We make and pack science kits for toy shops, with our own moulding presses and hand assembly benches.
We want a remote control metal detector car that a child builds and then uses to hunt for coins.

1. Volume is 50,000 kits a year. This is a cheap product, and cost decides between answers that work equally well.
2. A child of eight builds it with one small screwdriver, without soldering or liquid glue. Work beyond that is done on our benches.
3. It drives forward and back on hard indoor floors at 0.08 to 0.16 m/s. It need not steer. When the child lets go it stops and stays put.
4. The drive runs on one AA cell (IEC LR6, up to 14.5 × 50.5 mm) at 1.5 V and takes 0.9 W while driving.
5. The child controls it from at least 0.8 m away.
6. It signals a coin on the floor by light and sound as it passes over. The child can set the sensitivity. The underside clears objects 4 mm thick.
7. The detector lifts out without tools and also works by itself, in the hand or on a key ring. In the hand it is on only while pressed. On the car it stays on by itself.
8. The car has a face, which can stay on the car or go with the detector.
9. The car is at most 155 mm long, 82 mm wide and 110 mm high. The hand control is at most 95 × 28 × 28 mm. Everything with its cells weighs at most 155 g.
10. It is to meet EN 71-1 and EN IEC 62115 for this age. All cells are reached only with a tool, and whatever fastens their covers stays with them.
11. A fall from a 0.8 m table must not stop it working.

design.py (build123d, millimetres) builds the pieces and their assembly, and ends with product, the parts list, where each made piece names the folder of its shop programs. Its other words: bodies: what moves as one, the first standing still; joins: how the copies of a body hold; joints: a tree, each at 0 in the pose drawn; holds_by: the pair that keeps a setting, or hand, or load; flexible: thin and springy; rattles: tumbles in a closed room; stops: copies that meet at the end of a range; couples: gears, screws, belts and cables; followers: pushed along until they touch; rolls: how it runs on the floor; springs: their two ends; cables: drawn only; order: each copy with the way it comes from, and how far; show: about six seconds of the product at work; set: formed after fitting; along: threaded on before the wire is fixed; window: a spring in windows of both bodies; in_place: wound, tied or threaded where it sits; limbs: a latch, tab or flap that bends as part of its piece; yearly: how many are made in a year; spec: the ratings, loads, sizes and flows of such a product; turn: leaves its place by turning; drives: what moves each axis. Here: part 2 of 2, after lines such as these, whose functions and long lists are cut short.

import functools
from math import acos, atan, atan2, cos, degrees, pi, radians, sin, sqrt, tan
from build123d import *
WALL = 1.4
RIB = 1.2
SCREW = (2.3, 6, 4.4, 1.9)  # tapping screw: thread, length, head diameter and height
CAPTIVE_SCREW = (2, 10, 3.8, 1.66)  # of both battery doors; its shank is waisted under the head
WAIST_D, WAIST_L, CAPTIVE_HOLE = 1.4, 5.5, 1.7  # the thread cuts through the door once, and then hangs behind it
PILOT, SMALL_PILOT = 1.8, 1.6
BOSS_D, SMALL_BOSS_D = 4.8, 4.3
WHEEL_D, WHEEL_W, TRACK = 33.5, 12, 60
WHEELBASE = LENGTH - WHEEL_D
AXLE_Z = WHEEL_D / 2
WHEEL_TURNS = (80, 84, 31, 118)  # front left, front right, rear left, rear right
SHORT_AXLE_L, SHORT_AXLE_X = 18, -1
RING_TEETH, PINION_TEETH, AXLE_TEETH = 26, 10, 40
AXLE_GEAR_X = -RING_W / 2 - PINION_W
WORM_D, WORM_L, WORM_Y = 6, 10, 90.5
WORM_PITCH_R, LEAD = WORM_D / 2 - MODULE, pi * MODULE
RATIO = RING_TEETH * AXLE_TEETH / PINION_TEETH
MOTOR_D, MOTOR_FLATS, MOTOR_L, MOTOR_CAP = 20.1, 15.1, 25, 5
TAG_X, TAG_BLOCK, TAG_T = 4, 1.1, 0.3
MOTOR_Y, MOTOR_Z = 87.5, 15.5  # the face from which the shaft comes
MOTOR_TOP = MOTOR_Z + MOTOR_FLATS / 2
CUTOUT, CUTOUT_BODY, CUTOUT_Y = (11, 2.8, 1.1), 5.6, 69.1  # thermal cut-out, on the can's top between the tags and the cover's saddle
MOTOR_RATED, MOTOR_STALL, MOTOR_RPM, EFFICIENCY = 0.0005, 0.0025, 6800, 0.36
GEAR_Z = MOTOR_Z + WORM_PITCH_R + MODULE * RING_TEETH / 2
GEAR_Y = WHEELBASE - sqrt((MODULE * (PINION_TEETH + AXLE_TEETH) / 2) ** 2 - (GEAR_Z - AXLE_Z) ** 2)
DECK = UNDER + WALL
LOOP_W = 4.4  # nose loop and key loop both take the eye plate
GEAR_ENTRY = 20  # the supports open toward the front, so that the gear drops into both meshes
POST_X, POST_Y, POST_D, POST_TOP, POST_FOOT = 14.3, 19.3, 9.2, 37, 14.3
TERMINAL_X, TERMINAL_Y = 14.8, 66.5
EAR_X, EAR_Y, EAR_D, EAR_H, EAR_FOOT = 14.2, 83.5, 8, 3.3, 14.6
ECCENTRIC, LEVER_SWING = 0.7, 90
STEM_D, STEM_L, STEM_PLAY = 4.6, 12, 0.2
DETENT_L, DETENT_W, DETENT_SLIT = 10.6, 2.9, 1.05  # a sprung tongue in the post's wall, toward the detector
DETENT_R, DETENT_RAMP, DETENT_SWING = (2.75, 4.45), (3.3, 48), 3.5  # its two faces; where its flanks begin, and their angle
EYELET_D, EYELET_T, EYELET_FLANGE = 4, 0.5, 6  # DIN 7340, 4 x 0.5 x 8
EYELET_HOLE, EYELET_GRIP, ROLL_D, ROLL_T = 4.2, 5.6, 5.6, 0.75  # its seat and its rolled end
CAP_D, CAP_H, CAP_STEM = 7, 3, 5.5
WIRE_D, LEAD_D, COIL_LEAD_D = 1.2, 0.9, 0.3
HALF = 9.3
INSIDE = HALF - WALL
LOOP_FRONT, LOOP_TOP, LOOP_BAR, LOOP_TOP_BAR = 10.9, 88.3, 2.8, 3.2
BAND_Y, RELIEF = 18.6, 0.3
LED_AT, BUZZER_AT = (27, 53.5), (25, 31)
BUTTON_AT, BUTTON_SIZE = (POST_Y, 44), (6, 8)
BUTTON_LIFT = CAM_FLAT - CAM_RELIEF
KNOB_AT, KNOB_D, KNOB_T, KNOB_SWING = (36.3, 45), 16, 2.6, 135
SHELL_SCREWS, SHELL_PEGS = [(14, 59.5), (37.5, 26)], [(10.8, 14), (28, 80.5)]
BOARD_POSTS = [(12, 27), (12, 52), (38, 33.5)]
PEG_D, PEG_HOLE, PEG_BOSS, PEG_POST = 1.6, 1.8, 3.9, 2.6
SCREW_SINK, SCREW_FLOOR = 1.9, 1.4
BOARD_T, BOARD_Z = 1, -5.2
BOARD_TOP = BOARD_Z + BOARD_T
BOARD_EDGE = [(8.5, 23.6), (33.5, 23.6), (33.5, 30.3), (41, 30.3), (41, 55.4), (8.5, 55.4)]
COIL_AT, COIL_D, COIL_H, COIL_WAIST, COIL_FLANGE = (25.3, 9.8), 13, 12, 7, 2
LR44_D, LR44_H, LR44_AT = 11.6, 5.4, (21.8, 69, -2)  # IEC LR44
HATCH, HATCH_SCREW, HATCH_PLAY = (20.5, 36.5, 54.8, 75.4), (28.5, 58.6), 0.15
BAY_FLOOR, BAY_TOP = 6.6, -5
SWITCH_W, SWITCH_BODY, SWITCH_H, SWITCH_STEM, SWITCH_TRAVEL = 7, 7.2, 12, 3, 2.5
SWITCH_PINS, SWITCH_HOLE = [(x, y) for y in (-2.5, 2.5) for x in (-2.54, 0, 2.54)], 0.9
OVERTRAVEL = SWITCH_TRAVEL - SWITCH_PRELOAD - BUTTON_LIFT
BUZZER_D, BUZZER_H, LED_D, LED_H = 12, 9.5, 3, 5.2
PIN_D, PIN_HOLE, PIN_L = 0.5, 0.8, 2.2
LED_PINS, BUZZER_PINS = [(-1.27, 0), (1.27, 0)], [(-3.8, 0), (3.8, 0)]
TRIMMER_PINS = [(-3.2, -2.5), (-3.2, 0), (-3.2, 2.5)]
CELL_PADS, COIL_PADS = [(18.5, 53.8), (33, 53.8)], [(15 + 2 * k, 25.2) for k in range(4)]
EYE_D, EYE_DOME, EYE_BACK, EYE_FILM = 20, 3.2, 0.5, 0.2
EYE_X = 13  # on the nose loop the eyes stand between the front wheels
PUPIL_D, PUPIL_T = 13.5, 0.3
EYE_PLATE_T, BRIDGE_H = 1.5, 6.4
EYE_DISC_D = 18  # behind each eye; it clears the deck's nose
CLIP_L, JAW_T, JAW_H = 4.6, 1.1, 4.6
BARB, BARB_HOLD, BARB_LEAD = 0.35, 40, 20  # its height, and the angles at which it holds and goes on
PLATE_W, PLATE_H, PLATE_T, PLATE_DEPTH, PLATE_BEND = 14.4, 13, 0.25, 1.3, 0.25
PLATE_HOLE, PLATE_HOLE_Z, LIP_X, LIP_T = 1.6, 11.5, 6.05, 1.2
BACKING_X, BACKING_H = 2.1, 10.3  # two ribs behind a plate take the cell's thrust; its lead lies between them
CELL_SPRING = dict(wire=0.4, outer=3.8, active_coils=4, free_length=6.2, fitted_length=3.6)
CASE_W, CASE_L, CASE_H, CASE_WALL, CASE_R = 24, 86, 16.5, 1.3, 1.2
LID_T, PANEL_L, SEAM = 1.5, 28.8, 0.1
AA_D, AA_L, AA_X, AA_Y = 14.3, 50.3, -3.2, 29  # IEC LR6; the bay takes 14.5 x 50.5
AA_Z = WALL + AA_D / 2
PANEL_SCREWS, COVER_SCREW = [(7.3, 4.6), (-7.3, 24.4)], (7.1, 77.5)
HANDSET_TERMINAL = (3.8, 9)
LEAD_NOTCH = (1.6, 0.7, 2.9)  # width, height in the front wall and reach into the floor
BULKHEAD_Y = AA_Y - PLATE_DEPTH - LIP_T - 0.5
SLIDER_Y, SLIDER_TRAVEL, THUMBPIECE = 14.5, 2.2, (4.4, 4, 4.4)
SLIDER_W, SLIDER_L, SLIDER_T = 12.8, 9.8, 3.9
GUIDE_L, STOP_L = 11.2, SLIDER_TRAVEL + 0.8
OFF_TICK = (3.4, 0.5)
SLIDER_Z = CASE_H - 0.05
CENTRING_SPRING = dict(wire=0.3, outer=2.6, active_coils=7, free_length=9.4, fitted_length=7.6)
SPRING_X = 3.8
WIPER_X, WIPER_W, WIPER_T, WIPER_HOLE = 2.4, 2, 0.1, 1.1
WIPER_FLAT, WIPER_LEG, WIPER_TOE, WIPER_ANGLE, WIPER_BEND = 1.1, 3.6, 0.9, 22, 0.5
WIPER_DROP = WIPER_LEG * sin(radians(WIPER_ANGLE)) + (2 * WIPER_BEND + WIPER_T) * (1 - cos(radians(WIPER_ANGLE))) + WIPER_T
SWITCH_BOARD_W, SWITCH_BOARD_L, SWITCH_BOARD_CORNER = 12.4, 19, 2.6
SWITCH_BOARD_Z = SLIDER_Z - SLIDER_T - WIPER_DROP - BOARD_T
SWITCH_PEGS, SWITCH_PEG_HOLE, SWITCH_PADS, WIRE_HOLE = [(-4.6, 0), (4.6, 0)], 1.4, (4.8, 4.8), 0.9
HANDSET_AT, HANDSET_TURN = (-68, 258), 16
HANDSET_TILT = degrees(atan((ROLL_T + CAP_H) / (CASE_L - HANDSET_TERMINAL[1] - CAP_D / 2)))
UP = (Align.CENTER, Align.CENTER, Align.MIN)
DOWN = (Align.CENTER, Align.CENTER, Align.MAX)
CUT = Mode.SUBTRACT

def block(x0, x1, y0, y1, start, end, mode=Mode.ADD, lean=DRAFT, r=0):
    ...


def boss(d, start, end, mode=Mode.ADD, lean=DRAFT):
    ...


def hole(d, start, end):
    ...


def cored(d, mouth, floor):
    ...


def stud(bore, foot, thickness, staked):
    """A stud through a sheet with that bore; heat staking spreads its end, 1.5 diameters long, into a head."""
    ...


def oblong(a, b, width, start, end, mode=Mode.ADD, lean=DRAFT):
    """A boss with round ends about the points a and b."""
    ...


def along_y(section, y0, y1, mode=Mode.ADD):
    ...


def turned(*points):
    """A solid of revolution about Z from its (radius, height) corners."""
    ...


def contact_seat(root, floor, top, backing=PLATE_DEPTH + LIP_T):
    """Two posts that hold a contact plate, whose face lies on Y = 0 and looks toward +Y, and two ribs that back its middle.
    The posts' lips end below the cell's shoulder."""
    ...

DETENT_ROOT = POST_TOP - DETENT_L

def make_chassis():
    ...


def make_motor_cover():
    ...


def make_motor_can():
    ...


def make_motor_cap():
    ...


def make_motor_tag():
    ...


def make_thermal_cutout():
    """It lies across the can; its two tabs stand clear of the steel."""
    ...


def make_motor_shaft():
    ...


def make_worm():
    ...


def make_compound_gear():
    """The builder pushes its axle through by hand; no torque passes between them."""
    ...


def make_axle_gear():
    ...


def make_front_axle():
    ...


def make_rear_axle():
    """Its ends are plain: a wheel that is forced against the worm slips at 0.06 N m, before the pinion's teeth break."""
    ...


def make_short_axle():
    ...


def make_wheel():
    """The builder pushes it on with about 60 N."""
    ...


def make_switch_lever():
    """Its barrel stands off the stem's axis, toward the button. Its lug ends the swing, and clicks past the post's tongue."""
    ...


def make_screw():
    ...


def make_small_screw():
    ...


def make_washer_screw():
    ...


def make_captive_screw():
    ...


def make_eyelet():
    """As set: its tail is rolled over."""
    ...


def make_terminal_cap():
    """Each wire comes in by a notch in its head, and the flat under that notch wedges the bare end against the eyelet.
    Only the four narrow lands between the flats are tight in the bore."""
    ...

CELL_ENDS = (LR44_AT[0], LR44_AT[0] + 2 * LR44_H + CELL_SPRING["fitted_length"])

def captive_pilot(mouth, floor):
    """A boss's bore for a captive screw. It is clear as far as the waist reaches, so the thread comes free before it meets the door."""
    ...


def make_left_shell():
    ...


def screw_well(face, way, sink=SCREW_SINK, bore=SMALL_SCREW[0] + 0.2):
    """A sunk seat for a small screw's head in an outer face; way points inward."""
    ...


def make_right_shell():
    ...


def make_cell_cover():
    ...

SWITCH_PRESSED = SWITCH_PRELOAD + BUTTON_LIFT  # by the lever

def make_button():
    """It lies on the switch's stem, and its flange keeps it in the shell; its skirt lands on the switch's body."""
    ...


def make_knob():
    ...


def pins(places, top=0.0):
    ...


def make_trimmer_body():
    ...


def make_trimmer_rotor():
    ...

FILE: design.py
def make_switch_body():
    with BuildPart() as body:
        Box(SWITCH_W, SWITCH_W, SWITCH_BODY, align=UP)
        chamfer(body.faces().sort_by(Axis.Z)[-1].edges(), 0.3)
        with Locations(*[(0, side * SWITCH_W / 2, SWITCH_BODY * 0.4) for side in (-1, 1)]):
            Box(SWITCH_W * 0.4, 0.4, 1.4, mode=CUT)  # windows where the housing snaps on its base
        with Locations((0, 0, SWITCH_BODY)):
            Box(SWITCH_STEM + 0.2, SWITCH_STEM + 0.2, 3, mode=CUT)
        with Locations((0, 0, SWITCH_BODY - 0.7)):  # room for the stem's foot, which the lip above holds in
            Box(SWITCH_STEM + 1.2, SWITCH_STEM + 1.2, SWITCH_TRAVEL + 1.2, align=DOWN, mode=CUT)
        with Locations(*[(x, y, -1.25) for x, y in SWITCH_PINS]):
            Box(0.6, 0.3, 4.5)
    return body.part


def make_switch_stem():
    with BuildPart() as stem:
        with Locations((0, 0, SWITCH_BODY - 1.75)):
            Box(SWITCH_STEM + 1, SWITCH_STEM + 1, 1, align=UP)
            Box(SWITCH_STEM, SWITCH_STEM, SWITCH_H - SWITCH_BODY + 1.75, align=UP)
        chamfer(stem.faces().sort_by(Axis.Z)[-1].edges(), 0.3)
    return stem.part


def make_led():
    foot = HALF + 0.4 - LED_H - BOARD_TOP
    with BuildPart() as led:
        boss(LED_D, foot, foot + LED_H - LED_D / 2, lean=0)
        with Locations((0, 0, foot + LED_H - LED_D / 2)):
            Sphere(LED_D / 2, arc_size1=0, align=UP)
        boss(LED_D + 0.8, foot, foot + 1, lean=0)
        pins(LED_PINS, foot)
    return led.part


def make_buzzer():
    with BuildPart() as buzzer:
        Cylinder(BUZZER_D / 2, BUZZER_H, align=UP)
        hole(2, BUZZER_H, BUZZER_H - 1.5)
        pins(BUZZER_PINS)
    return buzzer.part


def make_coil_core():
    r, waist = COIL_D / 2, COIL_WAIST / 2
    with BuildPart() as core:
        turned((0, 0), (r, 0), (r, COIL_FLANGE), (waist, COIL_FLANGE), (waist, COIL_H - COIL_FLANGE), (r, COIL_H - COIL_FLANGE), (r, COIL_H), (0, COIL_H))
    return core.part


def make_coil_winding():  # 50 turns for the tuned circuit and 5 for feedback
    with BuildPart() as winding:
        boss(COIL_WAIST + 2, COIL_FLANGE, COIL_H - COIL_FLANGE, lean=0)
        hole(COIL_WAIST, 0, COIL_H)
    return winding.part


def make_button_cell():
    with BuildPart() as cell:
        Cylinder(LR44_D / 2, LR44_H - 0.4, align=UP)
        fillet(cell.edges().filter_by(GeomType.CIRCLE), 0.4)
        Cylinder(LR44_D / 2 - 1.3, LR44_H, align=UP)
    return cell.part


def shifted(places, by):
    return [(x + by[0], y + by[1]) for x, y in places]


def make_detector_board():
    with BuildPart() as board:
        with BuildSketch():
            with BuildLine():
                Polyline(*BOARD_EDGE, close=True)
            make_face()
            with Locations(*BOARD_POSTS):
                Circle(PEG_HOLE / 2, mode=CUT)
            with Locations(*shifted(LED_PINS, LED_AT), *shifted(BUZZER_PINS, BUZZER_AT), *shifted(TRIMMER_PINS, KNOB_AT), *CELL_PADS, *COIL_PADS):
                Circle(PIN_HOLE / 2, mode=CUT)
            with Locations(*shifted(SWITCH_PINS, BUTTON_AT)):
                Circle(SWITCH_HOLE / 2, mode=CUT)
        extrude(amount=BOARD_T)
    return board.part


# ---- eyes


BARB_CREST = -EYE_PLATE_T - LOOP_BAR - BARB / tan(radians(BARB_HOLD))


def make_eye_plate():
    """Two jaws straddle the key loop. Their barbs snap into its opening, behind the front bar and under the top bar; a lug lies on top.
    The barbs stand below the bridge, where the mould reaches them from the front."""
    root, back, tip = LOOP_W / 2 + 0.02, -EYE_PLATE_T, -EYE_PLATE_T - CLIP_L
    with BuildSketch() as barb:
        with BuildLine():
            Polyline((root, back - LOOP_BAR), (root - BARB, BARB_CREST), (root - BARB, tip + BARB / tan(radians(BARB_LEAD))), (root, tip), close=True)
        make_face()
    with BuildPart() as jaws:
        block(-root - JAW_T, root + JAW_T, -JAW_H, 0, back, tip)
        block(-root, root, -2 * JAW_H, JAW_H, back, tip, CUT, lean=0)
        for section in (barb.sketch, barb.sketch.mirror(Plane.YZ)):
            along_y(section, 0.1 - JAW_H, -LOOP_TOP_BAR - 0.05)
    with BuildPart() as plate:
        with BuildSketch() as outline:
            Rectangle(2 * EYE_X, BRIDGE_H)
            with Locations((-EYE_X, 0), (EYE_X, 0)):
                Circle(EYE_DISC_D / 2)
        extrude(amount=-EYE_PLATE_T)
        add(jaws.part)
        block(-1, 1, 0, RIB, back, tip)
    return plate.part


def make_eye_back():
    with BuildPart() as back:
        Cylinder(EYE_D / 2, EYE_BACK, align=UP)
    return back.part


def make_eye_dome():
    with BuildPart() as dome:
        for inset, mode in ((0, Mode.ADD), (EYE_FILM, CUT)):
            r, top = EYE_D / 2 - inset, EYE_DOME - inset
            with BuildSketch(Plane.XZ):
                with BuildLine():
                    Polyline((0, top), (0, 0), (r, 0), (r, 0.8))
                    EllipticalCenterArc((0, 0.8), r, top - 0.8, start_angle=0, arc_size=90)
                make_face()
            revolve(axis=Axis.Z, mode=mode)
    return dome.part


def make_pupil():
    with BuildPart() as pupil:
        Cylinder(PUPIL_D / 2, PUPIL_T, align=UP)
    return pupil.part


# ---- contacts and springs


def make_contact_plate():
    """A shallow channel; its face lies on Y = 0 and looks toward +Y."""
    with BuildPart() as plate:
        with BuildSketch() as section:
            for inset, mode in ((0, Mode.ADD), (PLATE_T, CUT)):
                with Locations((0, -PLATE_DEPTH)):
                    RectangleRounded(PLATE_W - 2 * inset, 2 * (PLATE_DEPTH - inset), PLATE_BEND + PLATE_T - inset, mode=mode)
            Rectangle(2 * PLATE_W, PLATE_DEPTH, align=(Align.CENTER, Align.MAX), mode=Mode.INTERSECT)
        extrude(amount=PLATE_H)
        with Locations((0, 0, PLATE_HOLE_Z)):
            Cylinder(PLATE_HOLE / 2, 2, rotation=(90, 0, 0), mode=CUT)
    return plate.part


def coil_spring(sizes):
    with BuildPart() as spring:
        Cylinder(sizes["outer"] / 2, sizes["fitted_length"], align=UP)
        hole(sizes["outer"] - 2 * sizes["wire"], 0, sizes["fitted_length"])
    return spring.part


def make_cell_spring():
    return coil_spring(CELL_SPRING)


def make_centring_spring():
    return coil_spring(CENTRING_SPRING)


def make_wiper():
    """A bridge with two sprung feet; its back lies on Z = 0."""
    r = WIPER_BEND + WIPER_T / 2
    with BuildPart() as wiper:
        with BuildSketch(Plane.YZ):
            with BuildLine():
                back = Line((0, -WIPER_T / 2), (WIPER_FLAT, -WIPER_T / 2))
                knee = JernArc(back @ 1, back % 1, r, -WIPER_ANGLE)
                leg = PolarLine(knee @ 1, WIPER_LEG, -WIPER_ANGLE)
                foot = JernArc(leg @ 1, leg % 1, r, 2 * WIPER_ANGLE)
                PolarLine(foot @ 1, WIPER_TOE, WIPER_ANGLE)
            trace(line_width=WIPER_T)
            mirror(about=Plane.YZ)
        extrude(amount=WIPER_W / 2, both=True)
        hole(WIPER_HOLE, 0, -WIPER_T)
    return wiper.part


# ---- handset

AA_ENDS = (AA_Y, AA_Y + AA_L + CELL_SPRING["fitted_length"])
BOSS_TOP = CASE_H + LID_T - SCREW_SINK - SCREW_FLOOR
HANDSET_TERMINALS = [(side * HANDSET_TERMINAL[0], HANDSET_TERMINAL[1]) for side in (-1, 1)]


def make_handset_case(staked=True):
    inner = CASE_W / 2 - CASE_WALL
    in_wall = CASE_W / 2 - CASE_WALL / 2
    with BuildPart() as case:
        block(-CASE_W / 2, CASE_W / 2, 0, CASE_L, CASE_H, 0, r=CASE_R)
        fillet(case.faces().sort_by(Axis.Z)[0].edges(), 0.6)
        block(-inner, inner, CASE_WALL, CASE_L - CASE_WALL, CASE_H, WALL, CUT, r=0.5)
        # inside: screw bosses, terminals, the switch board's ribs and the cell's bay
        block(-in_wall, in_wall, BULKHEAD_Y, BULKHEAD_Y + WALL, WALL, WALL + BACKING_H)
        oblong(PANEL_SCREWS[0], HANDSET_TERMINAL, 2 * RIB, WALL, EYELET_GRIP)
        for x, y in (*PANEL_SCREWS, COVER_SCREW):
            block(x, in_wall * x / abs(x), y - RIB / 2, y + RIB / 2, WALL, BOSS_TOP)
        with Locations(*PANEL_SCREWS):
            boss(SMALL_BOSS_D, WALL, BOSS_TOP)
            cored(SMALL_PILOT + 0.05, BOSS_TOP, WALL)
        with Locations(COVER_SCREW):
            boss(BOSS_D, WALL, BOSS_TOP)
            captive_pilot(BOSS_TOP, WALL)
        # the eyelets go in from here, on an anvil of 7 across, and are rolled from outside
        with Locations(*HANDSET_TERMINALS):
            boss(EYELET_HOLE + 2.3, WALL, EYELET_GRIP)
            cored(EYELET_HOLE, 0, WALL)
            cored(EYELET_HOLE, EYELET_GRIP, WALL)
        with Locations(*shifted(SWITCH_PEGS, (0, SLIDER_Y))):
            block(-1, 1, -1, 3, WALL, SWITCH_BOARD_Z)
            stud(SWITCH_PEG_HOLE, SWITCH_BOARD_Z, BOARD_T, staked)
        block(-RIB / 2, RIB / 2, CASE_WALL / 2, SLIDER_Y - SWITCH_BOARD_L / 2 + 0.9, WALL, SWITCH_BOARD_Z)
        for y, turn in zip(AA_ENDS, (0, 180)):
            with Locations(Location((AA_X, y), turn)):
                add(contact_seat(WALL, WALL, WALL + PLATE_H - 2))
        for y in (AA_Y + 10, AA_Y + AA_L - 12):
            block(AA_X + AA_D / 2 + 0.3, in_wall, y - RIB / 2, y + RIB / 2, WALL, AA_Z + 2)
        width, height, reach = LEAD_NOTCH
        for x, y in HANDSET_TERMINALS:  # notches by which the switch's two leads come out to the terminals
            block(x - width / 2, x + width / 2, -1, 1, 0, height, CUT, lean=0)
            block(x - width / 2, x + width / 2, 1, reach, 0, WALL, CUT, lean=0)
    return case.part


def lid(y0, y1, round_end):
    """A flat lid on the case's rim, with round corners at the case's end."""
    with BuildPart() as plate:
        with BuildSketch(Plane.XY.offset(CASE_H)) as plan:
            with Locations((0, (y0 + y1) / 2)):
                Rectangle(CASE_W, y1 - y0)
            fillet(plan.vertices().group_by(Axis.Y)[round_end], CASE_R)
        extrude(amount=LID_T)
        fillet(plate.faces().sort_by(Axis.Z)[-1].edges(), 0.4)
    return plate.part


def make_switch_panel():
    top, (width, length, _) = CASE_H + LID_T, THUMBPIECE
    window = CENTRING_SPRING["fitted_length"] / 2
    with BuildPart() as panel:
        add(lid(0, PANEL_L, 0))
        with Locations(*PANEL_SCREWS):
            screw_well(top, -1)
        with Locations((0, SLIDER_Y)):
            block(-width / 2 - 0.15, width / 2 + 0.15, -length / 2 - SLIDER_TRAVEL, length / 2 + SLIDER_TRAVEL, top, CASE_H, CUT, lean=0)
            for side in (-1, 1):  # the slider's guides and the spring's two stops
                block(side * (SLIDER_W / 2 + 0.15), side * (SLIDER_W / 2 + 0.15 + RIB), -GUIDE_L / 2, GUIDE_L / 2, CASE_H, CASE_H - 2.5, lean=0)
                block(SPRING_X - RIB / 2, SPRING_X + RIB / 2, side * window, side * (window + STOP_L), CASE_H, CASE_H - 1.5, lean=0)
            block(-width / 2 - 1.2, -width / 2 - 1.2 - OFF_TICK[0], -OFF_TICK[1] / 2, OFF_TICK[1] / 2, top, top - RELIEF, CUT, lean=0)  # marks off
        with BuildSketch(Plane.XY.offset(top)):  # arrows for forward and back
            with Locations((0, SLIDER_Y)):
                with PolarLocations(length / 2 + SLIDER_TRAVEL + 2, 2, start_angle=90):
                    RegularPolygon(1.6, 3)
        extrude(amount=RELIEF)
    return panel.part


def make_battery_cover():
    top, inner = CASE_H + LID_T, CASE_W / 2 - CASE_WALL - 0.15
    with BuildPart() as cover:
        add(lid(PANEL_L + SEAM, CASE_L, -1))
        block(0, 8.5, PANEL_L - 2, PANEL_L + 2, CASE_H, CASE_H - RIB, lean=0)  # tongue under the panel
        for side in (-1, 1):
            block(side * inner, side * (inner - RIB), PANEL_L + 4, COVER_SCREW[1] - 5, CASE_H, CASE_H - RIB, lean=0)
        with Locations(COVER_SCREW):
            screw_well(top, -1, bore=CAPTIVE_HOLE)
    return cover.part


def spring_window():
    """The centring spring's trough in the slider, and the slots through which the panel's stops reach it; a like trough cores the other side."""
    coil, window = CENTRING_SPRING["outer"], CENTRING_SPRING["fitted_length"] / 2
    with BuildPart() as room:
        for x in (-SPRING_X, SPRING_X):
            block(x - coil / 2 - 0.1, x + coil / 2 + 0.1, -window, window, 0, -coil - 0.1, lean=0)
        block(SPRING_X - RIB / 2 - 0.15, SPRING_X + RIB / 2 + 0.15, -SLIDER_L / 2, SLIDER_L / 2, 0, -1.6, lean=0)
    return room.part


def make_slider(staked=True):
    """Its top lies on Z = 0."""
    width, length, height = THUMBPIECE
    skid, end = WIPER_X - WIPER_W / 2 - 0.1, SLIDER_L / 2 - 0.3
    with BuildPart() as slider:
        block(-SLIDER_W / 2, SLIDER_W / 2, -SLIDER_L / 2, SLIDER_L / 2, 0, -SLIDER_T, r=1)
        block(-width / 2, width / 2, -length / 2, length / 2, 0, LID_T, lean=0, r=0.7)
        block(-width / 2, width / 2, -length / 2, length / 2, LID_T, height, lean=6, r=0.7)
        fillet(slider.edges().group_by(Axis.Z)[-1], 0.3)
        add(spring_window(), mode=CUT)
        boss(1.8, -SLIDER_T, height - WALL, CUT)
        for side in (-1, 1):
            # a skid takes the thumb's weight, and keeps the wipers straight
            block(-skid, skid, side * (end - RIB), side * end, -SLIDER_T, 0.15 - SLIDER_T - WIPER_DROP, lean=0)
            with Locations((side * WIPER_X, 0)):
                stud(WIPER_HOLE, -SLIDER_T, -WIPER_T, staked)
    return slider.part


def make_switch_board():
    with BuildPart() as board:
        with BuildSketch() as plan:
            Rectangle(SWITCH_BOARD_W, SWITCH_BOARD_L)
            chamfer(plan.vertices(), SWITCH_BOARD_CORNER)
            with Locations(*SWITCH_PEGS):
                Circle(SWITCH_PEG_HOLE / 2, mode=CUT)
            with GridLocations(2 * SWITCH_PADS[0], 2 * SWITCH_PADS[1], 2, 2):
                Circle(WIRE_HOLE / 2, mode=CUT)
        extrude(amount=BOARD_T)
    return board.part


def make_aa_cell():
    with BuildPart() as cell:
        Cylinder(AA_D / 2, AA_L - 1.2, align=UP)
        chamfer(cell.edges().filter_by(GeomType.CIRCLE), 0.4)
        Cylinder(2.55, AA_L, align=UP)
    return cell.part


# ---- places


def across(x, y, z, turn=0):
    """A place whose Z points to the robot's left; turn is measured from the rear toward the top."""
    return Pos(x, y, z) * Plane.YZ.location * Rot(0, 0, turn)


SIDE = across(0, 0, 0)  # the detector's frame
FLIP = Rot(180, 0, 0)
MOTOR = Plane((0, MOTOR_Y, MOTOR_Z), x_dir=(-1, 0, 0), z_dir=(0, 1, 0)).location
EYES = Pos(0, LOOP_FRONT - EYE_PLATE_T, LOOP_TOP) * Plane.XZ.location
HANDSET = Pos(*HANDSET_AT) * Rot(0, 0, HANDSET_TURN) * Pos(0, CASE_L, 0) * Rot(-HANDSET_TILT, 0, 0) * Pos(0, -CASE_L, 0.04)
SLIDER = HANDSET * Pos(0, SLIDER_Y, SLIDER_Z)
MESH = degrees(atan2(AXLE_Z - GEAR_Z, WHEELBASE - GEAR_Y))
AXLE_GEAR_TURN = MESH + 180 + (90 + MESH) * PINION_TEETH / AXLE_TEETH + 180 / AXLE_TEETH
WORM_TURN = 90 - 360 * (GEAR_Y - WORM_Y) / LEAD
WHEELS = [across(side * TRACK / 2, y, AXLE_Z, turn) * (Rot() if side > 0 else FLIP)
          for (side, y), turn in zip(((1, 0), (-1, 0), (1, WHEELBASE), (-1, WHEELBASE)), WHEEL_TURNS)]
EYELETS = [*[Pos(side * TERMINAL_X, TERMINAL_Y, DECK) for side in (-1, 1)], *[HANDSET * Pos(x, y, EYELET_GRIP) for x, y in HANDSET_TERMINALS]]
CAPS = [*[place * Pos(0, 0, EYELET_T) for place in EYELETS[:2]], *[place * Pos(0, 0, -EYELET_GRIP - ROLL_T) * FLIP for place in EYELETS[2:]]]
PLATES = [*[SIDE * Pos(x, LR44_AT[1], BAY_FLOOR - PLATE_H) * Rot(0, 0, turn) for x, turn in zip(CELL_ENDS, (-90, 90))],
          *[HANDSET * Pos(AA_X, y, WALL) * Rot(0, 0, turn) for y, turn in zip(AA_ENDS, (0, 180))]]
CELL_AXIS = SIDE * Pos(*LR44_AT) * Rot(0, 90, 0)
CELL_SPRINGS = [CELL_AXIS * Pos(0, 0, 2 * LR44_H), HANDSET * Pos(AA_X, AA_Y + AA_L, AA_Z) * Rot(-90, 0, 0)]
COIL = SIDE * Pos(*COIL_AT) * Rot(-90, 0, 0)
CENTRING = SLIDER * Pos(SPRING_X, -CENTRING_SPRING["fitted_length"] / 2, -CENTRING_SPRING["outer"] / 2 - 0.1) * Rot(-90, 0, 0)


def on_board(at):
    return SIDE * Pos(*at, BOARD_TOP)


def point(place, x=0, y=0, z=0):
    return [round(v, 4) for v in (place * Pos(x, y, z)).position]


def way(place, x, y, z):
    return [round(b - a, 4) for a, b in zip(point(place), point(place, x, y, z))]


def wire(d, colour, points, place=Location()):
    """A lead that runs smoothly through its points."""
    spots = [Vector(point(place, *p)) for p in points]
    runs = [b - a for a, b in zip(spots, spots[1:])]
    ways = [runs[0], *[a / a.length**2 + b / b.length**2 for a, b in zip(runs, runs[1:])], runs[-1]]
    return {"d": d, "finish": colour, "through": [["chassis", list(p), list(w.normalized())] for p, w in zip(spots, ways)]}


if __name__ == "__main__":
    wheel, screw, small_screw, captive_screw = make_wheel(), make_screw(), make_small_screw(), make_captive_screw()
    eyelet, terminal_cap, contact_plate, cell_spring = make_eyelet(), make_terminal_cap(), make_contact_plate(), make_cell_spring()
    motor_tag, button_cell, wiper = make_motor_tag(), make_button_cell(), make_wiper()
    eye_back, eye_dome, pupil = make_eye_back(), make_eye_dome(), make_pupil()
    assembly = Compound(children=[
        Location() * make_chassis(),  # Chassis-1
        Location() * make_motor_cover(),  # Motor cover-1
        MOTOR * make_motor_can(),  # Motor can-1
        MOTOR * make_motor_cap(),  # Motor brush cap-1
        *[MOTOR * Pos(side * TAG_X, MOTOR_FLATS / 2 + TAG_BLOCK, -MOTOR_L) * motor_tag for side in (1, -1)],  # Motor tag
        MOTOR * make_motor_shaft(),  # Motor shaft-1
        Pos(0, CUTOUT_Y, MOTOR_TOP) * make_thermal_cutout(),  # Thermal cutout-1
        MOTOR * Pos(0, 0, WORM_Y - MOTOR_Y) * Rot(0, 0, WORM_TURN) * make_worm(),  # Worm-1
        across(0, GEAR_Y, GEAR_Z, -90) * make_compound_gear(),  # Compound gear-1
        across(SHORT_AXLE_X, GEAR_Y, GEAR_Z) * make_short_axle(),  # Short axle-1
        across(AXLE_GEAR_X, WHEELBASE, AXLE_Z, AXLE_GEAR_TURN) * make_axle_gear(),  # Axle gear-1
        across(0, 0, AXLE_Z) * make_front_axle(),  # Front axle-1
        across(0, WHEELBASE, AXLE_Z) * make_rear_axle(),  # Rear axle-1
        *[place * wheel for place in WHEELS],  # Wheel
        Pos(POST_X, POST_Y, POST_TOP) * make_switch_lever(),  # Switch lever-1
        Pos(POST_X, POST_Y, POST_TOP - STEM_L) * FLIP * make_washer_screw(),  # Washer screw-1
        *[Pos(side * EAR_X, EAR_Y, DECK + WALL) * screw for side in (-1, 1)],  # Screw
        *[place * eyelet for place in EYELETS],  # Terminal eyelet
        *[place * Rot(0, 0, 45) * terminal_cap for place in CAPS],  # Terminal cap
        SIDE * make_left_shell(),  # Left shell-1
        SIDE * make_right_shell(),  # Right shell-1
        SIDE * make_cell_cover(),  # Cell cover-1
        *[SIDE * Pos(*at, -SCREW_FLOOR) * FLIP * small_screw for at in SHELL_SCREWS],  # Small screw
        SIDE * Pos(*HATCH_SCREW, SCREW_SINK - HALF) * FLIP * captive_screw,  # Captive screw-1
        SIDE * Pos(0, 0, BOARD_Z) * make_detector_board(),  # Detector board-1
        on_board(BUTTON_AT) * make_switch_body(),  # Push switch body-1
        on_board(BUTTON_AT) * Pos(0, 0, -SWITCH_PRESSED) * make_switch_stem(),  # Push switch stem-1
        SIDE * Pos(*BUTTON_AT) * make_button(),  # Button-1
        on_board(KNOB_AT) * make_trimmer_body(),  # Trimmer body-1
        on_board(KNOB_AT) * make_trimmer_rotor(),  # Trimmer rotor-1
        SIDE * Pos(*KNOB_AT) * make_knob(),  # Sensitivity knob-1
        on_board(LED_AT) * make_led(),  # LED-1
        on_board(BUZZER_AT) * make_buzzer(),  # Buzzer-1
        COIL * make_coil_core(),  # Coil core-1
        COIL * make_coil_winding(),  # Coil winding-1
        *[CELL_AXIS * Pos(0, 0, k * LR44_H) * button_cell for k in range(2)],  # Button cell
        *[place * contact_plate for place in PLATES],  # Contact plate
        CELL_SPRINGS[0] * cell_spring,  # Cell spring-1
        EYES * make_eye_plate(),  # Eye plate-1
        *[EYES * Pos(side * EYE_X, 0) * eye_back for side in (-1, 1)],  # Eye back
        *[EYES * Pos(side * EYE_X, 0, EYE_BACK) * eye_dome for side in (-1, 1)],  # Eye dome
        *[EYES * Pos(side * EYE_X, (PUPIL_D - EYE_D) / 2 + EYE_FILM, EYE_BACK) * pupil for side in (-1, 1)],  # Pupil
        HANDSET * make_handset_case(),  # Handset case-1
        HANDSET * make_switch_panel(),  # Switch panel-1
        HANDSET * make_battery_cover(),  # Battery cover-1
        *[HANDSET * Pos(*at, CASE_H + LID_T - SCREW_SINK) * small_screw for at in PANEL_SCREWS],  # Small screw
        HANDSET * Pos(*COVER_SCREW, CASE_H + LID_T - SCREW_SINK) * captive_screw,  # Captive screw-2
        SLIDER * make_slider(),  # Slider-1
        *[SLIDER * Pos(side * WIPER_X, 0, -SLIDER_T) * wiper for side in (-1, 1)],  # Wiper
        CENTRING * make_centring_spring(),  # Centring spring-1
        HANDSET * Pos(0, SLIDER_Y, SWITCH_BOARD_Z) * make_switch_board(),  # Switch board-1
        HANDSET * Pos(AA_X, AA_Y + AA_L, AA_Z) * Rot(90, 0, 0) * make_aa_cell(),  # AA cell-1
        CELL_SPRINGS[1] * cell_spring,  # Cell spring-2
    ])

GREY, BLACK, RED_WIRE, BLACK_WIRE = "#8e9297 plastic", "#17181d plastic", "#c8202a plastic", "black plastic"
MOTOR_NAME = "flat-sided toy motor, frame 130, 1.5 V 0.9 W, tags on top, knurled shaft"
SWITCH_NAME = "PCB latching push switch 7 x 7, momentary version"
TRIMMER_NAME = "thumbwheel trimmer potentiometer 8 mm, 2k linear, D shaft"
EYE_NAME = "self-adhesive wiggle eye 20 mm"
NOTCH_Z, HANDSET_NOTCH_Z, STEM_R = EYELET_T + WIRE_D / 2, -ROLL_T - WIRE_D / 2, EYELET_D / 2 - EYELET_T + 0.2
SOLDER_Z, BEHIND_PLATE = BAY_FLOOR - PLATE_H + PLATE_HOLE_Z, PLATE_T + LEAD_D / 2
PAD_X, PAD_FRONT, PAD_REAR = SWITCH_PADS[0], SLIDER_Y - SWITCH_PADS[1], SLIDER_Y + SWITCH_PADS[1]
AXLE_WAY, FRONT_WAY = [1, 0, 0], way(HANDSET, 0, -1, 0)


def handset_end(side):
    return [point(HANDSET, side * HANDSET_TERMINAL[0], y, HANDSET_NOTCH_Z) for y in (-1, 2, HANDSET_TERMINAL[1] - STEM_R)]


def switch_lead(side):
    """From the switch board out through the floor, and in under the cap beside the cable's end."""
    x, y = HANDSET_TERMINAL
    run = [(PAD_X, PAD_FRONT, SWITCH_BOARD_Z), (4.6, 8.7, 7.9), (3.9, 5.6, 6.6), (x, 3, 4), (x, 2.2, WALL), (x + 0.7, 2.1, -0.4), (7, 2.9, -1.1),
           (9.4, 5.6, HANDSET_NOTCH_Z), (9.2, y - 0.7, HANDSET_NOTCH_Z), (x + CAP_D / 2, y, HANDSET_NOTCH_Z), (x + STEM_R, y, HANDSET_NOTCH_Z)]
    return [(side * x, y, z) for x, y, z in run]


def motor_lead(side):
    tag, notch = MOTOR_TOP + TAG_BLOCK + LEAD_D / 2 + 0.15, DECK + NOTCH_Z
    run = [(TAG_X - 1, -1, tag), (TAG_X, -1, tag), (8.1, -0.5, (tag + notch) / 2), (TERMINAL_X - 2.6, 0, notch), (TERMINAL_X - STEM_R, 0, notch)]
    return [(side * x, TERMINAL_Y + y, z) for x, y, z in run]


product = {
    "name": "Remote control metal detector car",
    "yearly": 50000,
    "pieces": {
        "Chassis": {"folder": "chassis", "material": "ABS", "finish": GREY},
        "Motor cover": {"folder": "motor_cover", "material": "ABS", "finish": GREY},
        "Wheel": {"folder": "wheel", "material": "PP", "finish": GREY},
        "Switch lever": {"folder": "switch_lever", "material": "ABS", "finish": GREY},
        "Worm": {"folder": "worm", "material": "acetal (POM)", "finish": "white plastic"},
        "Compound gear": {"folder": "compound_gear", "material": "PA6", "finish": "#efe9d6 plastic"},
        "Axle gear": {"folder": "axle_gear", "material": "acetal (POM)", "finish": "white plastic"},
        "Front axle": {"folder": "front_axle", "material": "cold-heading steel C10C", "finish": "nickel steel"},
        "Rear axle": {"folder": "rear_axle", "material": "cold-heading steel C10C", "finish": "nickel steel"},
        "Short axle": {"folder": "short_axle", "material": "cold-heading steel C10C", "finish": "nickel steel"},
        "Terminal cap": {"folder": "terminal_cap", "material": "PP", "finish": GREY},
        "Eye plate": {"folder": "eye_plate", "material": "ABS", "finish": GREY},
        "Left shell": {"folder": "left_shell", "material": "ABS", "finish": BLACK},
        "Right shell": {"folder": "right_shell", "material": "ABS", "finish": BLACK},
        "Cell cover": {"folder": "cell_cover", "material": "ABS", "finish": BLACK},
        "Button": {"folder": "button", "material": "ABS", "finish": BLACK},
        "Sensitivity knob": {"folder": "knob", "material": "ABS", "finish": BLACK},
        "Detector board": {"folder": "detector_board", "material": "FR4", "finish": "green plastic"},
        "Contact plate": {"folder": "contact_plate", "material": "steel DC01", "finish": "nickel steel"},
        "Cell spring": {"folder": "cell_spring", "material": "spring steel", "finish": "nickel steel"},
        "Handset case": {"folder": "handset_case", "material": "ABS", "finish": GREY, "set": True},
        "Switch panel": {"folder": "switch_panel", "material": "ABS", "finish": GREY},
        "Battery cover": {"folder": "battery_cover", "material": "ABS", "finish": GREY},
        "Slider": {"folder": "slider", "material": "ABS", "finish": GREY, "set": True},
        "Wiper": {"folder": "wiper", "material": "phosphor bronze", "finish": "bronze", "flexible": True},
        "Centring spring": {"folder": "centring_spring", "material": "spring steel", "finish": "steel"},
        "Switch board": {"folder": "switch_board", "material": "FR4", "finish": "green plastic"},
        "Motor can": {"bought": MOTOR_NAME, "material": "steel", "finish": "zinc steel", "grams": 15},
        "Motor brush cap": {"bought": MOTOR_NAME, "material": "PA6", "finish": "#0aa862 plastic", "grams": 1.2},
        "Motor tag": {"bought": MOTOR_NAME, "material": "copper", "finish": "copper", "grams": 0.02},
        "Motor shaft": {"bought": MOTOR_NAME, "material": "steel", "finish": "steel", "grams": 0.8},
        "Thermal cutout": {"bought": "bimetal thermal cut-out with tabs, opens at 72 C, 11 x 2.8 x 1.1", "material": "PBT", "finish": "black plastic", "grams": 0.1},
        "Screw": {"bought": "TAPPING 2.3x6", "finish": "nickel steel"},
        "Small screw": {"bought": "TAPPING 2x6", "finish": "nickel steel"},

        "Captive screw": {"bought": "captive pan-head tapping screw 2 x 10, waisted shank", "material": "steel", "finish": "nickel steel", "grams": 0.25,
                          "threads": [{"male": True, "d": CAPTIVE_SCREW[0], "pitch": -0.9, "from": [0, 0, -WAIST_L], "to": [0, 0, -CAPTIVE_SCREW[1]]}]},
        "Washer screw": {"bought": "washer-head tapping screw 2.3 x 6, collar 6", "material": "steel", "finish": "nickel steel", "grams": 0.4,
                         "threads": [{"male": True, "d": SCREW[0], "pitch": -1, "from": [0, 0, 0], "to": [0, 0, -SCREW[1]]}]},
        "Terminal eyelet": {"bought": "tubular rivet 4 x 0.5 x 8, DIN 7340, brass, grips 5.6", "material": "brass", "finish": "brass", "grams": 0.46, "set": True},
        "AA cell": {"bought": "CELL AA", "grams": 23},
        "Button cell": {"bought": "alkaline button cell LR44, 1.5 V", "material": "steel", "finish": "nickel steel", "grams": 1.9},
        "Push switch body": {"bought": SWITCH_NAME, "material": "PA6", "finish": "black plastic", "grams": 0.4},
        "Push switch stem": {"bought": SWITCH_NAME, "material": "acetal (POM)", "finish": "white plastic", "grams": 0.05},
        "Trimmer body": {"bought": TRIMMER_NAME, "material": "PA6", "finish": "blue plastic", "grams": 0.35},
        "Trimmer rotor": {"bought": TRIMMER_NAME, "material": "acetal (POM)", "finish": "white plastic", "grams": 0.05},
        "LED": {"bought": "green LED 3 mm, 2 V 10 mA, long legs", "material": "epoxy", "finish": "#5fd02f plastic", "grams": 0.12},
        "Buzzer": {"bought": "active magnetic buzzer 12 x 9.5, 3 V 15 mA", "material": "PBT", "finish": "black plastic", "grams": 1.6},
        "Coil core": {"bought": "ferrite drum core 13 x 12", "material": "ferrite", "finish": "dark grey paint", "grams": 4},
        "Coil winding": {"bought": "enamelled copper wire 0.3 mm, coil of 50 + 5 turns", "material": "copper", "finish": "copper", "grams": 0.9},
        "Eye back": {"bought": EYE_NAME, "material": "PVC", "finish": "white plastic", "grams": 0.22},
        "Eye dome": {"bought": EYE_NAME, "material": "PET", "finish": "clear", "grams": 0.1},
        "Pupil": {"bought": EYE_NAME, "material": "PVC", "finish": "#10131f plastic", "grams": 0.06, "rattles": True},
    },
    "bodies": {
        "chassis": ["Chassis-1"],  # the handset counts to it, though only the cable joins them
        "rotor": ["Motor shaft-1", "Worm-1"],
        "compound gear": ["Compound gear-1", "Short axle-1"],
        "rear axle": ["Rear axle-1", "Axle gear-1", "Wheel-3", "Wheel-4"],
        "front axle": ["Front axle-1", "Wheel-1", "Wheel-2"],
        "lever": ["Switch lever-1", "Washer screw-1"],
        "button": ["Button-1", "Push switch stem-1"],
        "knob": ["Sensitivity knob-1", "Trimmer rotor-1"],
        "slider": ["Slider-1", "Wiper-1", "Wiper-2"],
    },
    "joins": [
        ["Worm-1", "Motor shaft-1", "press"],
        ["Thermal cutout-1", "Motor can-1", "glue"],
        ["Compound gear-1", "Short axle-1", "press"],
        ["Axle gear-1", "Rear axle-1", "press"],
        *[[f"Wheel-{k}", "Front axle-1" if k < 3 else "Rear axle-1", "press"] for k in range(1, 5)],
        *[[f"Terminal eyelet-{k}", "Chassis-1" if k < 3 else "Handset case-1", "stake"] for k in range(1, 5)],
        *[[f"Terminal cap-{k}", f"Terminal eyelet-{k}", "press"] for k in range(1, 5)],  # the bare strands along the flats are not drawn
        *[[f"Contact plate-{k}", "Left shell-1" if k < 3 else "Handset case-1", "press"] for k in range(1, 5)],  # the lids keep them in their slots
        *[[f"Cell spring-{k}", f"Contact plate-{2 * k}", "solder"] for k in (1, 2)],
        *[[part, "Detector board-1", "solder"] for part in ("Push switch body-1", "Trimmer body-1", "LED-1", "Buzzer-1")],
        ["Sensitivity knob-1", "Trimmer rotor-1", "press"],
        ["Coil winding-1", "Coil core-1", "linked"],
        ["Coil core-1", "Left shell-1", "glue"],
        *[[shell, "Chassis-1", "rests"] for shell in ("Left shell-1", "Right shell-1")],  # the pocket's ribs also grip it lightly
        ["Eye plate-1", "Left shell-1", "snap"],
        *[[f"Eye back-{k}", "Eye plate-1", "glue"] for k in (1, 2)],
        *[["Slider-1", f"Wiper-{k}", "stake"] for k in (1, 2)],
        ["Handset case-1", "Switch board-1", "stake"],
    ],
    "joints": [
        {"name": "rear axle", "type": "hinge", "on": "chassis", "moves": "rear axle", "at": [0, WHEELBASE, AXLE_Z], "axis": AXLE_WAY},
        {"name": "front axle", "type": "hinge", "on": "chassis", "moves": "front axle", "at": [0, 0, AXLE_Z], "axis": AXLE_WAY},
        {"name": "compound gear", "type": "hinge", "on": "chassis", "moves": "compound gear", "at": [0, GEAR_Y, GEAR_Z], "axis": AXLE_WAY},
        {"name": "rotor", "type": "hinge", "on": "chassis", "moves": "rotor", "at": [0, MOTOR_Y, MOTOR_Z], "axis": [0, 1, 0]},
        {"name": "lever", "type": "hinge", "on": "chassis", "moves": "lever", "at": [POST_X, POST_Y, POST_TOP], "axis": [0, 0, 1],
         "range": [0, LEVER_SWING], "holds_by": ["Switch lever-1", "Chassis-1"]},
        {"name": "button", "type": "slide", "on": "chassis", "moves": "button", "at": point(SIDE, *BUTTON_AT, INSIDE), "axis": [1, 0, 0],
         "range": [-OVERTRAVEL, BUTTON_LIFT]},
        {"name": "knob", "type": "hinge", "on": "chassis", "moves": "knob", "at": point(SIDE, *KNOB_AT), "axis": [1, 0, 0],
         "range": [-KNOB_SWING, KNOB_SWING], "holds_by": ["Trimmer rotor-1", "Trimmer body-1"]},
        {"name": "slider", "type": "slide", "on": "chassis", "moves": "slider", "at": point(SLIDER), "axis": FRONT_WAY,
         "range": [-SLIDER_TRAVEL, SLIDER_TRAVEL]},
    ],
    "stops": [
        *[{"joint": "lever", "at": at, "between": ["Switch lever-1", "Chassis-1"]} for at in (0, LEVER_SWING)],
        {"joint": "button", "at": BUTTON_LIFT, "between": ["Button-1", "Left shell-1"]},
        {"joint": "button", "at": -OVERTRAVEL, "between": ["Button-1", "Push switch body-1"]},
        *[{"joint": "slider", "at": at, "between": ["Slider-1", "Switch panel-1"]} for at in (-SLIDER_TRAVEL, SLIDER_TRAVEL)],
    ],
    "couples": [
        {"follows": "compound gear", "drive": "rear axle", "ratio": -AXLE_TEETH / PINION_TEETH, "between": ["Compound gear-1", "Axle gear-1"]},
        {"follows": "rotor", "drive": "compound gear", "ratio": -RING_TEETH, "between": ["Worm-1", "Compound gear-1"]},
    ],
    "limbs": [{"name": "detent", "of": "Chassis-1", "at": [POST_X - sum(DETENT_R) / 2, POST_Y, DETENT_ROOT], "axis": [0, -1, 0], "range": [0, DETENT_SWING],
               "box": [[POST_X - POST_D / 2, POST_Y - DETENT_W / 2 - 0.1, DETENT_ROOT], [POST_X - STEM_D / 2 - 0.1, POST_Y + DETENT_W / 2 + 0.1, POST_TOP]]}],
    "followers": [{"joint": "button", "between": ["Button-1", "Switch lever-1"], "toward": 1},
                  {"joint": "detent", "between": ["detent", "Switch lever-1"], "toward": -1}],
    "springs": [
        {"copy": "Centring spring-1", "from": ["chassis", point(CENTRING)], "to": ["slider", point(CENTRING, z=CENTRING_SPRING["fitted_length"])], "window": True},
        *[{"copy": f"Cell spring-{k}", "from": ["chassis", point(place)], "to": ["chassis", point(place, z=CELL_SPRING["fitted_length"])]} for k, place in enumerate(CELL_SPRINGS, 1)],
    ],
    "drives": [{"joint": "rear axle", "by": ["Motor can-1", "Motor shaft-1"], "rated": round(MOTOR_RATED * RATIO * EFFICIENCY, 3),
                "peak": round(MOTOR_STALL * RATIO * EFFICIENCY, 3), "speed": round(6 * MOTOR_RPM / RATIO)}],
    "rolls": {"along": [0, -1, 0], "wheels": [["front axle", "Wheel-1"], ["rear axle", "Wheel-3"]], "driven_by": "rear axle"},
    # Drive rail: one AA cell, 1.5 V, 0.6 A running and 2.1 A stalled. Cell, contact plates, switch board, wipers (the driver: forward,
    #   off, reverse; their spring is the stop), switch leads, handset eyelets, red and black cable, deck eyelets, motor leads, thermal cut-out, motor.
    # Detector rail: two LR44 cells, 3 V, 1.5 mA searching and 22 mA in alarm. Cells, contact plates, two leads, board, push switch;
    #   the coil (the sensor) reaches the oscillator by four leads; a PNP transistor drives LED and buzzer. It has no wire to the rover.
    # The cable to the handset is about 0.9 m long; a quarter of it is drawn
    "cables": [
        wire(WIRE_D, RED_WIRE, [(-TERMINAL_X, TERMINAL_Y + STEM_R, DECK + NOTCH_Z), (-TERMINAL_X, TERMINAL_Y + 3, DECK + NOTCH_Z), (-14.2, 73.8, 23), (-12.2, 75.8, 28.5),
                                (-9, 79.5, 33), (-6.7, 88, 35), (-6.2, 98, 36), (-13.5, 111, 37), (-36, 152, 29.5), (-56, 201, 18.5), (-66.5, 236, 10), *handset_end(-1)]),
        wire(WIRE_D, BLACK_WIRE, [(TERMINAL_X, TERMINAL_Y - STEM_R, DECK + NOTCH_Z), (TERMINAL_X, TERMINAL_Y - 3, DECK + NOTCH_Z), (13.6, 59.1, 23), (9.8, 58, 30),
                                  (6.5, 60.7, 35.7), (2.5, 70.5, 38.5), (-4.4, 88, 35.4), (-5, 98.4, 35.2), (-12.4, 111.6, 36.3), (-34.8, 152.5, 29), (-54.6, 201.4, 18), (-62, 236, 9), *handset_end(1)]),
        # the red lead goes by way of the thermal cut-out
        wire(LEAD_D, RED_WIRE, [(-3.6, CUTOUT_Y, 24.25), (-5, CUTOUT_Y, 24.45), *motor_lead(-1)[2:]]),
        wire(LEAD_D, RED_WIRE, [(4.2, CUTOUT_Y + 0.5, 24.25), (4.2, CUTOUT_Y - 0.8, 24.35), (2.4, 67, 24.75), (-1, 66.4, 24.75), (-3.2, 65.4, 24.75), (-4.2, 65.2, 24.75)]),
        wire(LEAD_D, BLACK_WIRE, motor_lead(1)),
        # inside the handset
        wire(LEAD_D, RED_WIRE, [(AA_X, AA_Y - PLATE_T, WALL + PLATE_HOLE_Z), (-3, 26.6, 12.8), (-2.4, 25.1, 11), (-2.2, 24.8, 7.8), (-2.7, 23.2, 5), (-4.3, 20.2, 5.6),
                                (-PAD_X, PAD_REAR, SWITCH_BOARD_Z)], HANDSET),
        wire(LEAD_D, BLACK_WIRE, [(AA_X, AA_ENDS[1] - LEAD_D / 2, WALL + PLATE_HOLE_Z), (0.5, AA_ENDS[1] - 0.8, 13.2), (3.4, 79.5, 13.5), (3.7, 73, 13.3), (6.5, 55, 12.6), (7, 35, 12.8),
                                  (7.2, 27, 12.8), (7.6, 24.2, 10.4), (7.2, 23, 6.2), (5.6, 20.8, 4.8), (PAD_X, PAD_REAR + 0.2, 7.2), (PAD_X, PAD_REAR, SWITCH_BOARD_Z)], HANDSET),
        wire(LEAD_D, RED_WIRE, switch_lead(-1), HANDSET),
        wire(LEAD_D, BLACK_WIRE, switch_lead(1), HANDSET),
        # inside the detector
        wire(LEAD_D, RED_WIRE, [(CELL_ENDS[0] - BEHIND_PLATE, LR44_AT[1], SOLDER_Z), (19.3, LR44_AT[1], 3.5), (18.8, LR44_AT[1], -2.8), (18.5, 67.2, -5),
                                (18, 64, -3.8), (18.1, 59.5, -1.4), (18.4, 55, -1.2), (*CELL_PADS[0], BOARD_TOP)], SIDE),
        wire(LEAD_D, BLACK_WIRE, [(CELL_ENDS[1] + BEHIND_PLATE, LR44_AT[1], SOLDER_Z), (38.7, LR44_AT[1], 3.5), (39.2, LR44_AT[1], -2.8), (39.5, 67.2, -5),
                                  (39.9, 64, -3.6), (39.4, 59, -1.2), (34.5, 55.3, -0.8), (*CELL_PADS[1], BOARD_TOP)], SIDE),
        *[wire(COIL_LEAD_D, "copper", [(COIL_AT[0] - COIL_WAIST / 2 - 1, 13.5 + 1.5 * k, 0), (15 + 0.8 * k, 18 + 0.3 * k, 0), (15 + 0.8 * k, 22, 0), (x, y - 0.4, -1.8), (x, y, BOARD_TOP)], SIDE)
          for k, (x, y) in enumerate(COIL_PADS)],
    ],
    "order": [
        {"put": ["Chassis-1"]},
        {"put": ["Terminal eyelet-1", "Terminal eyelet-2"], "from": [0, 0, 1], "travel": 25},
        {"put": ["Axle gear-1"], "from": [0, 0, 1], "travel": 35},
        {"put": ["Front axle-1", "Rear axle-1"], "from": [1, 0, 0], "travel": 60},
        {"put": ["Wheel-1", "Wheel-3"], "from": [1, 0, 0], "travel": 20},
        {"put": ["Wheel-2", "Wheel-4"], "from": [-1, 0, 0], "travel": 20},
        {"group": "motor", "steps": [
            {"put": ["Motor can-1", "Motor brush cap-1", "Motor tag-1", "Motor tag-2", "Motor shaft-1"]},
            {"put": ["Worm-1"], "from": [0, 1, 0], "travel": 10},
            {"put": ["Thermal cutout-1"], "from": [0, 0, 1], "travel": 10}]},
        {"put": ["@motor"], "from": [0, 0, 1], "travel": 35},
        {"group": "gear", "steps": [{"put": ["Compound gear-1"]}, {"put": ["Short axle-1"], "from": [1, 0, 0], "travel": 15}]},
        {"put": ["@gear"], "path": [way(Rot(GEAR_ENTRY, 0, 0), 0, 0, 2.5), [0, 0, 20]]},
        {"put": ["Motor cover-1"], "from": [0, 0, 1], "travel": 25},
        {"put": ["Screw-1", "Screw-2"], "from": [0, 0, 1], "travel": 25},
        {"put": ["Switch lever-1"], "from": [0, 0, 1], "travel": 15},
        {"put": ["Washer screw-1"], "from": [0, 0, -1], "travel": 35},
        {"group": "board", "steps": [
            {"put": ["Detector board-1"]},
            {"put": ["Push switch body-1", "Push switch stem-1"], "from": [1, 0, 0], "travel": 10},
            {"put": ["Trimmer body-1", "Trimmer rotor-1"], "from": [1, 0, 0], "travel": 15},
            {"put": ["LED-1", "Buzzer-1"], "from": [1, 0, 0], "travel": 15},
            {"put": ["Sensitivity knob-1", "Button-1"], "from": [1, 0, 0], "travel": 15}]},
        {"group": "coil", "steps": [{"put": ["Coil core-1"]}, {"put": ["Coil winding-1"], "in_place": "wound"}]},
        {"group": "detector minus", "steps": [{"put": ["Contact plate-2"]}, {"put": ["Cell spring-1"], "from": [0, -1, 0], "travel": 5}]},
        {"group": "detector", "steps": [
            {"put": ["Left shell-1"]},
            {"put": ["Contact plate-1"], "from": [-1, 0, 0], "travel": 20},
            {"put": ["@detector minus"], "from": [-1, 0, 0], "travel": 20},
            {"put": ["@coil"], "from": [-1, 0, 0], "travel": 20},
            {"put": ["@board"], "from": [-1, 0, 0], "travel": 25},
            {"put": ["Right shell-1"], "from": [-1, 0, 0], "travel": 15},
            {"put": ["Small screw-1", "Small screw-2"], "from": [-1, 0, 0], "travel": 18},
            {"put": ["Button cell-1"], "from": [-1, 0, 0], "travel": 20},
            {"put": ["Button cell-2"], "from": [-1, 0, 0], "travel": 20},
            {"put": ["Cell cover-1"], "turn": {"at": point(SIDE, 0, HATCH[3], -HALF), "axis": [0, 1, 0], "angle": 25}, "path": [[-1.2, 0, -2.6], [-15, 0, 0]]},
            {"put": ["Captive screw-1"], "from": [-1, 0, 0], "travel": 15}]},
        {"put": ["@detector"], "from": [0, 0, 1], "travel": 55},
        {"group": "eyes", "steps": [
            {"put": ["Eye plate-1"]},
            *[{"put": [f"Eye back-{k}", f"Eye dome-{k}", f"Pupil-{k}"], "from": [0, -1, 0], "travel": 10} for k in (1, 2)]]},
        {"put": ["@eyes"], "from": [0, -1, 0], "travel": 15},
        {"group": "handset minus", "steps": [{"put": ["Contact plate-4"]}, {"put": ["Cell spring-2"], "from": FRONT_WAY, "travel": 5}]},
        {"group": "slider", "steps": [
            {"put": ["Wiper-1", "Wiper-2"]},  # laid in the staking nest
            {"put": ["Slider-1"], "from": way(HANDSET, 0, 0, 1), "travel": 6},
            {"put": ["Centring spring-1"], "from": way(HANDSET, 0, 0, 1), "travel": 10}]},
        {"group": "handset", "steps": [
            {"put": ["Handset case-1"]},
            {"put": ["Terminal eyelet-3", "Terminal eyelet-4"], "from": way(HANDSET, 0, 0, 1), "travel": 20},
            *[{"put": copies, "from": way(HANDSET, 0, 0, 1), "travel": 22} for copies in (
                ["Contact plate-3"], ["@handset minus"], ["Switch board-1"], ["@slider"], ["Switch panel-1"], ["Small screw-3", "Small screw-4"], ["AA cell-1"])],
            {"put": ["Battery cover-1"], "path": [way(HANDSET, 0, 2.4, 0), way(HANDSET, 0, 0, 15)]},
            {"put": ["Captive screw-2"], "from": way(HANDSET, 0, 0, 1), "travel": 15},
            {"put": ["Terminal cap-3", "Terminal cap-4"], "from": way(HANDSET, 0, 0, -1), "travel": 10}]},
        {"put": ["@handset"], "from": [0, 0, 1], "travel": 30},
        {"put": ["Terminal cap-1", "Terminal cap-2"], "from": [0, 0, 1], "travel": 20},
    ],
    "show": [
        {"move": {"lever": LEVER_SWING}, "seconds": 0.5},
        {"move": {"lever": 0, "knob": 90}, "seconds": 0.7},
        {"move": {"slider": SLIDER_TRAVEL}, "seconds": 0.2},
        {"move": {"rear axle": 540}, "seconds": 1.5, "steady": True},
        {"move": {"slider": 0}, "seconds": 0.2},
        {"light": True, "seconds": 1},
        {"move": {"slider": -SLIDER_TRAVEL}, "seconds": 0.2},
        {"move": {"rear axle": 0}, "seconds": 1.5, "steady": True},
        {"move": {"slider": 0, "knob": 0}, "seconds": 0.3},
    ],
    "spec": {"grams": 137, "volts": 1.5, "watts": 0.9},  # volts and watts are the drive's; the detector has 3 V of its own
}
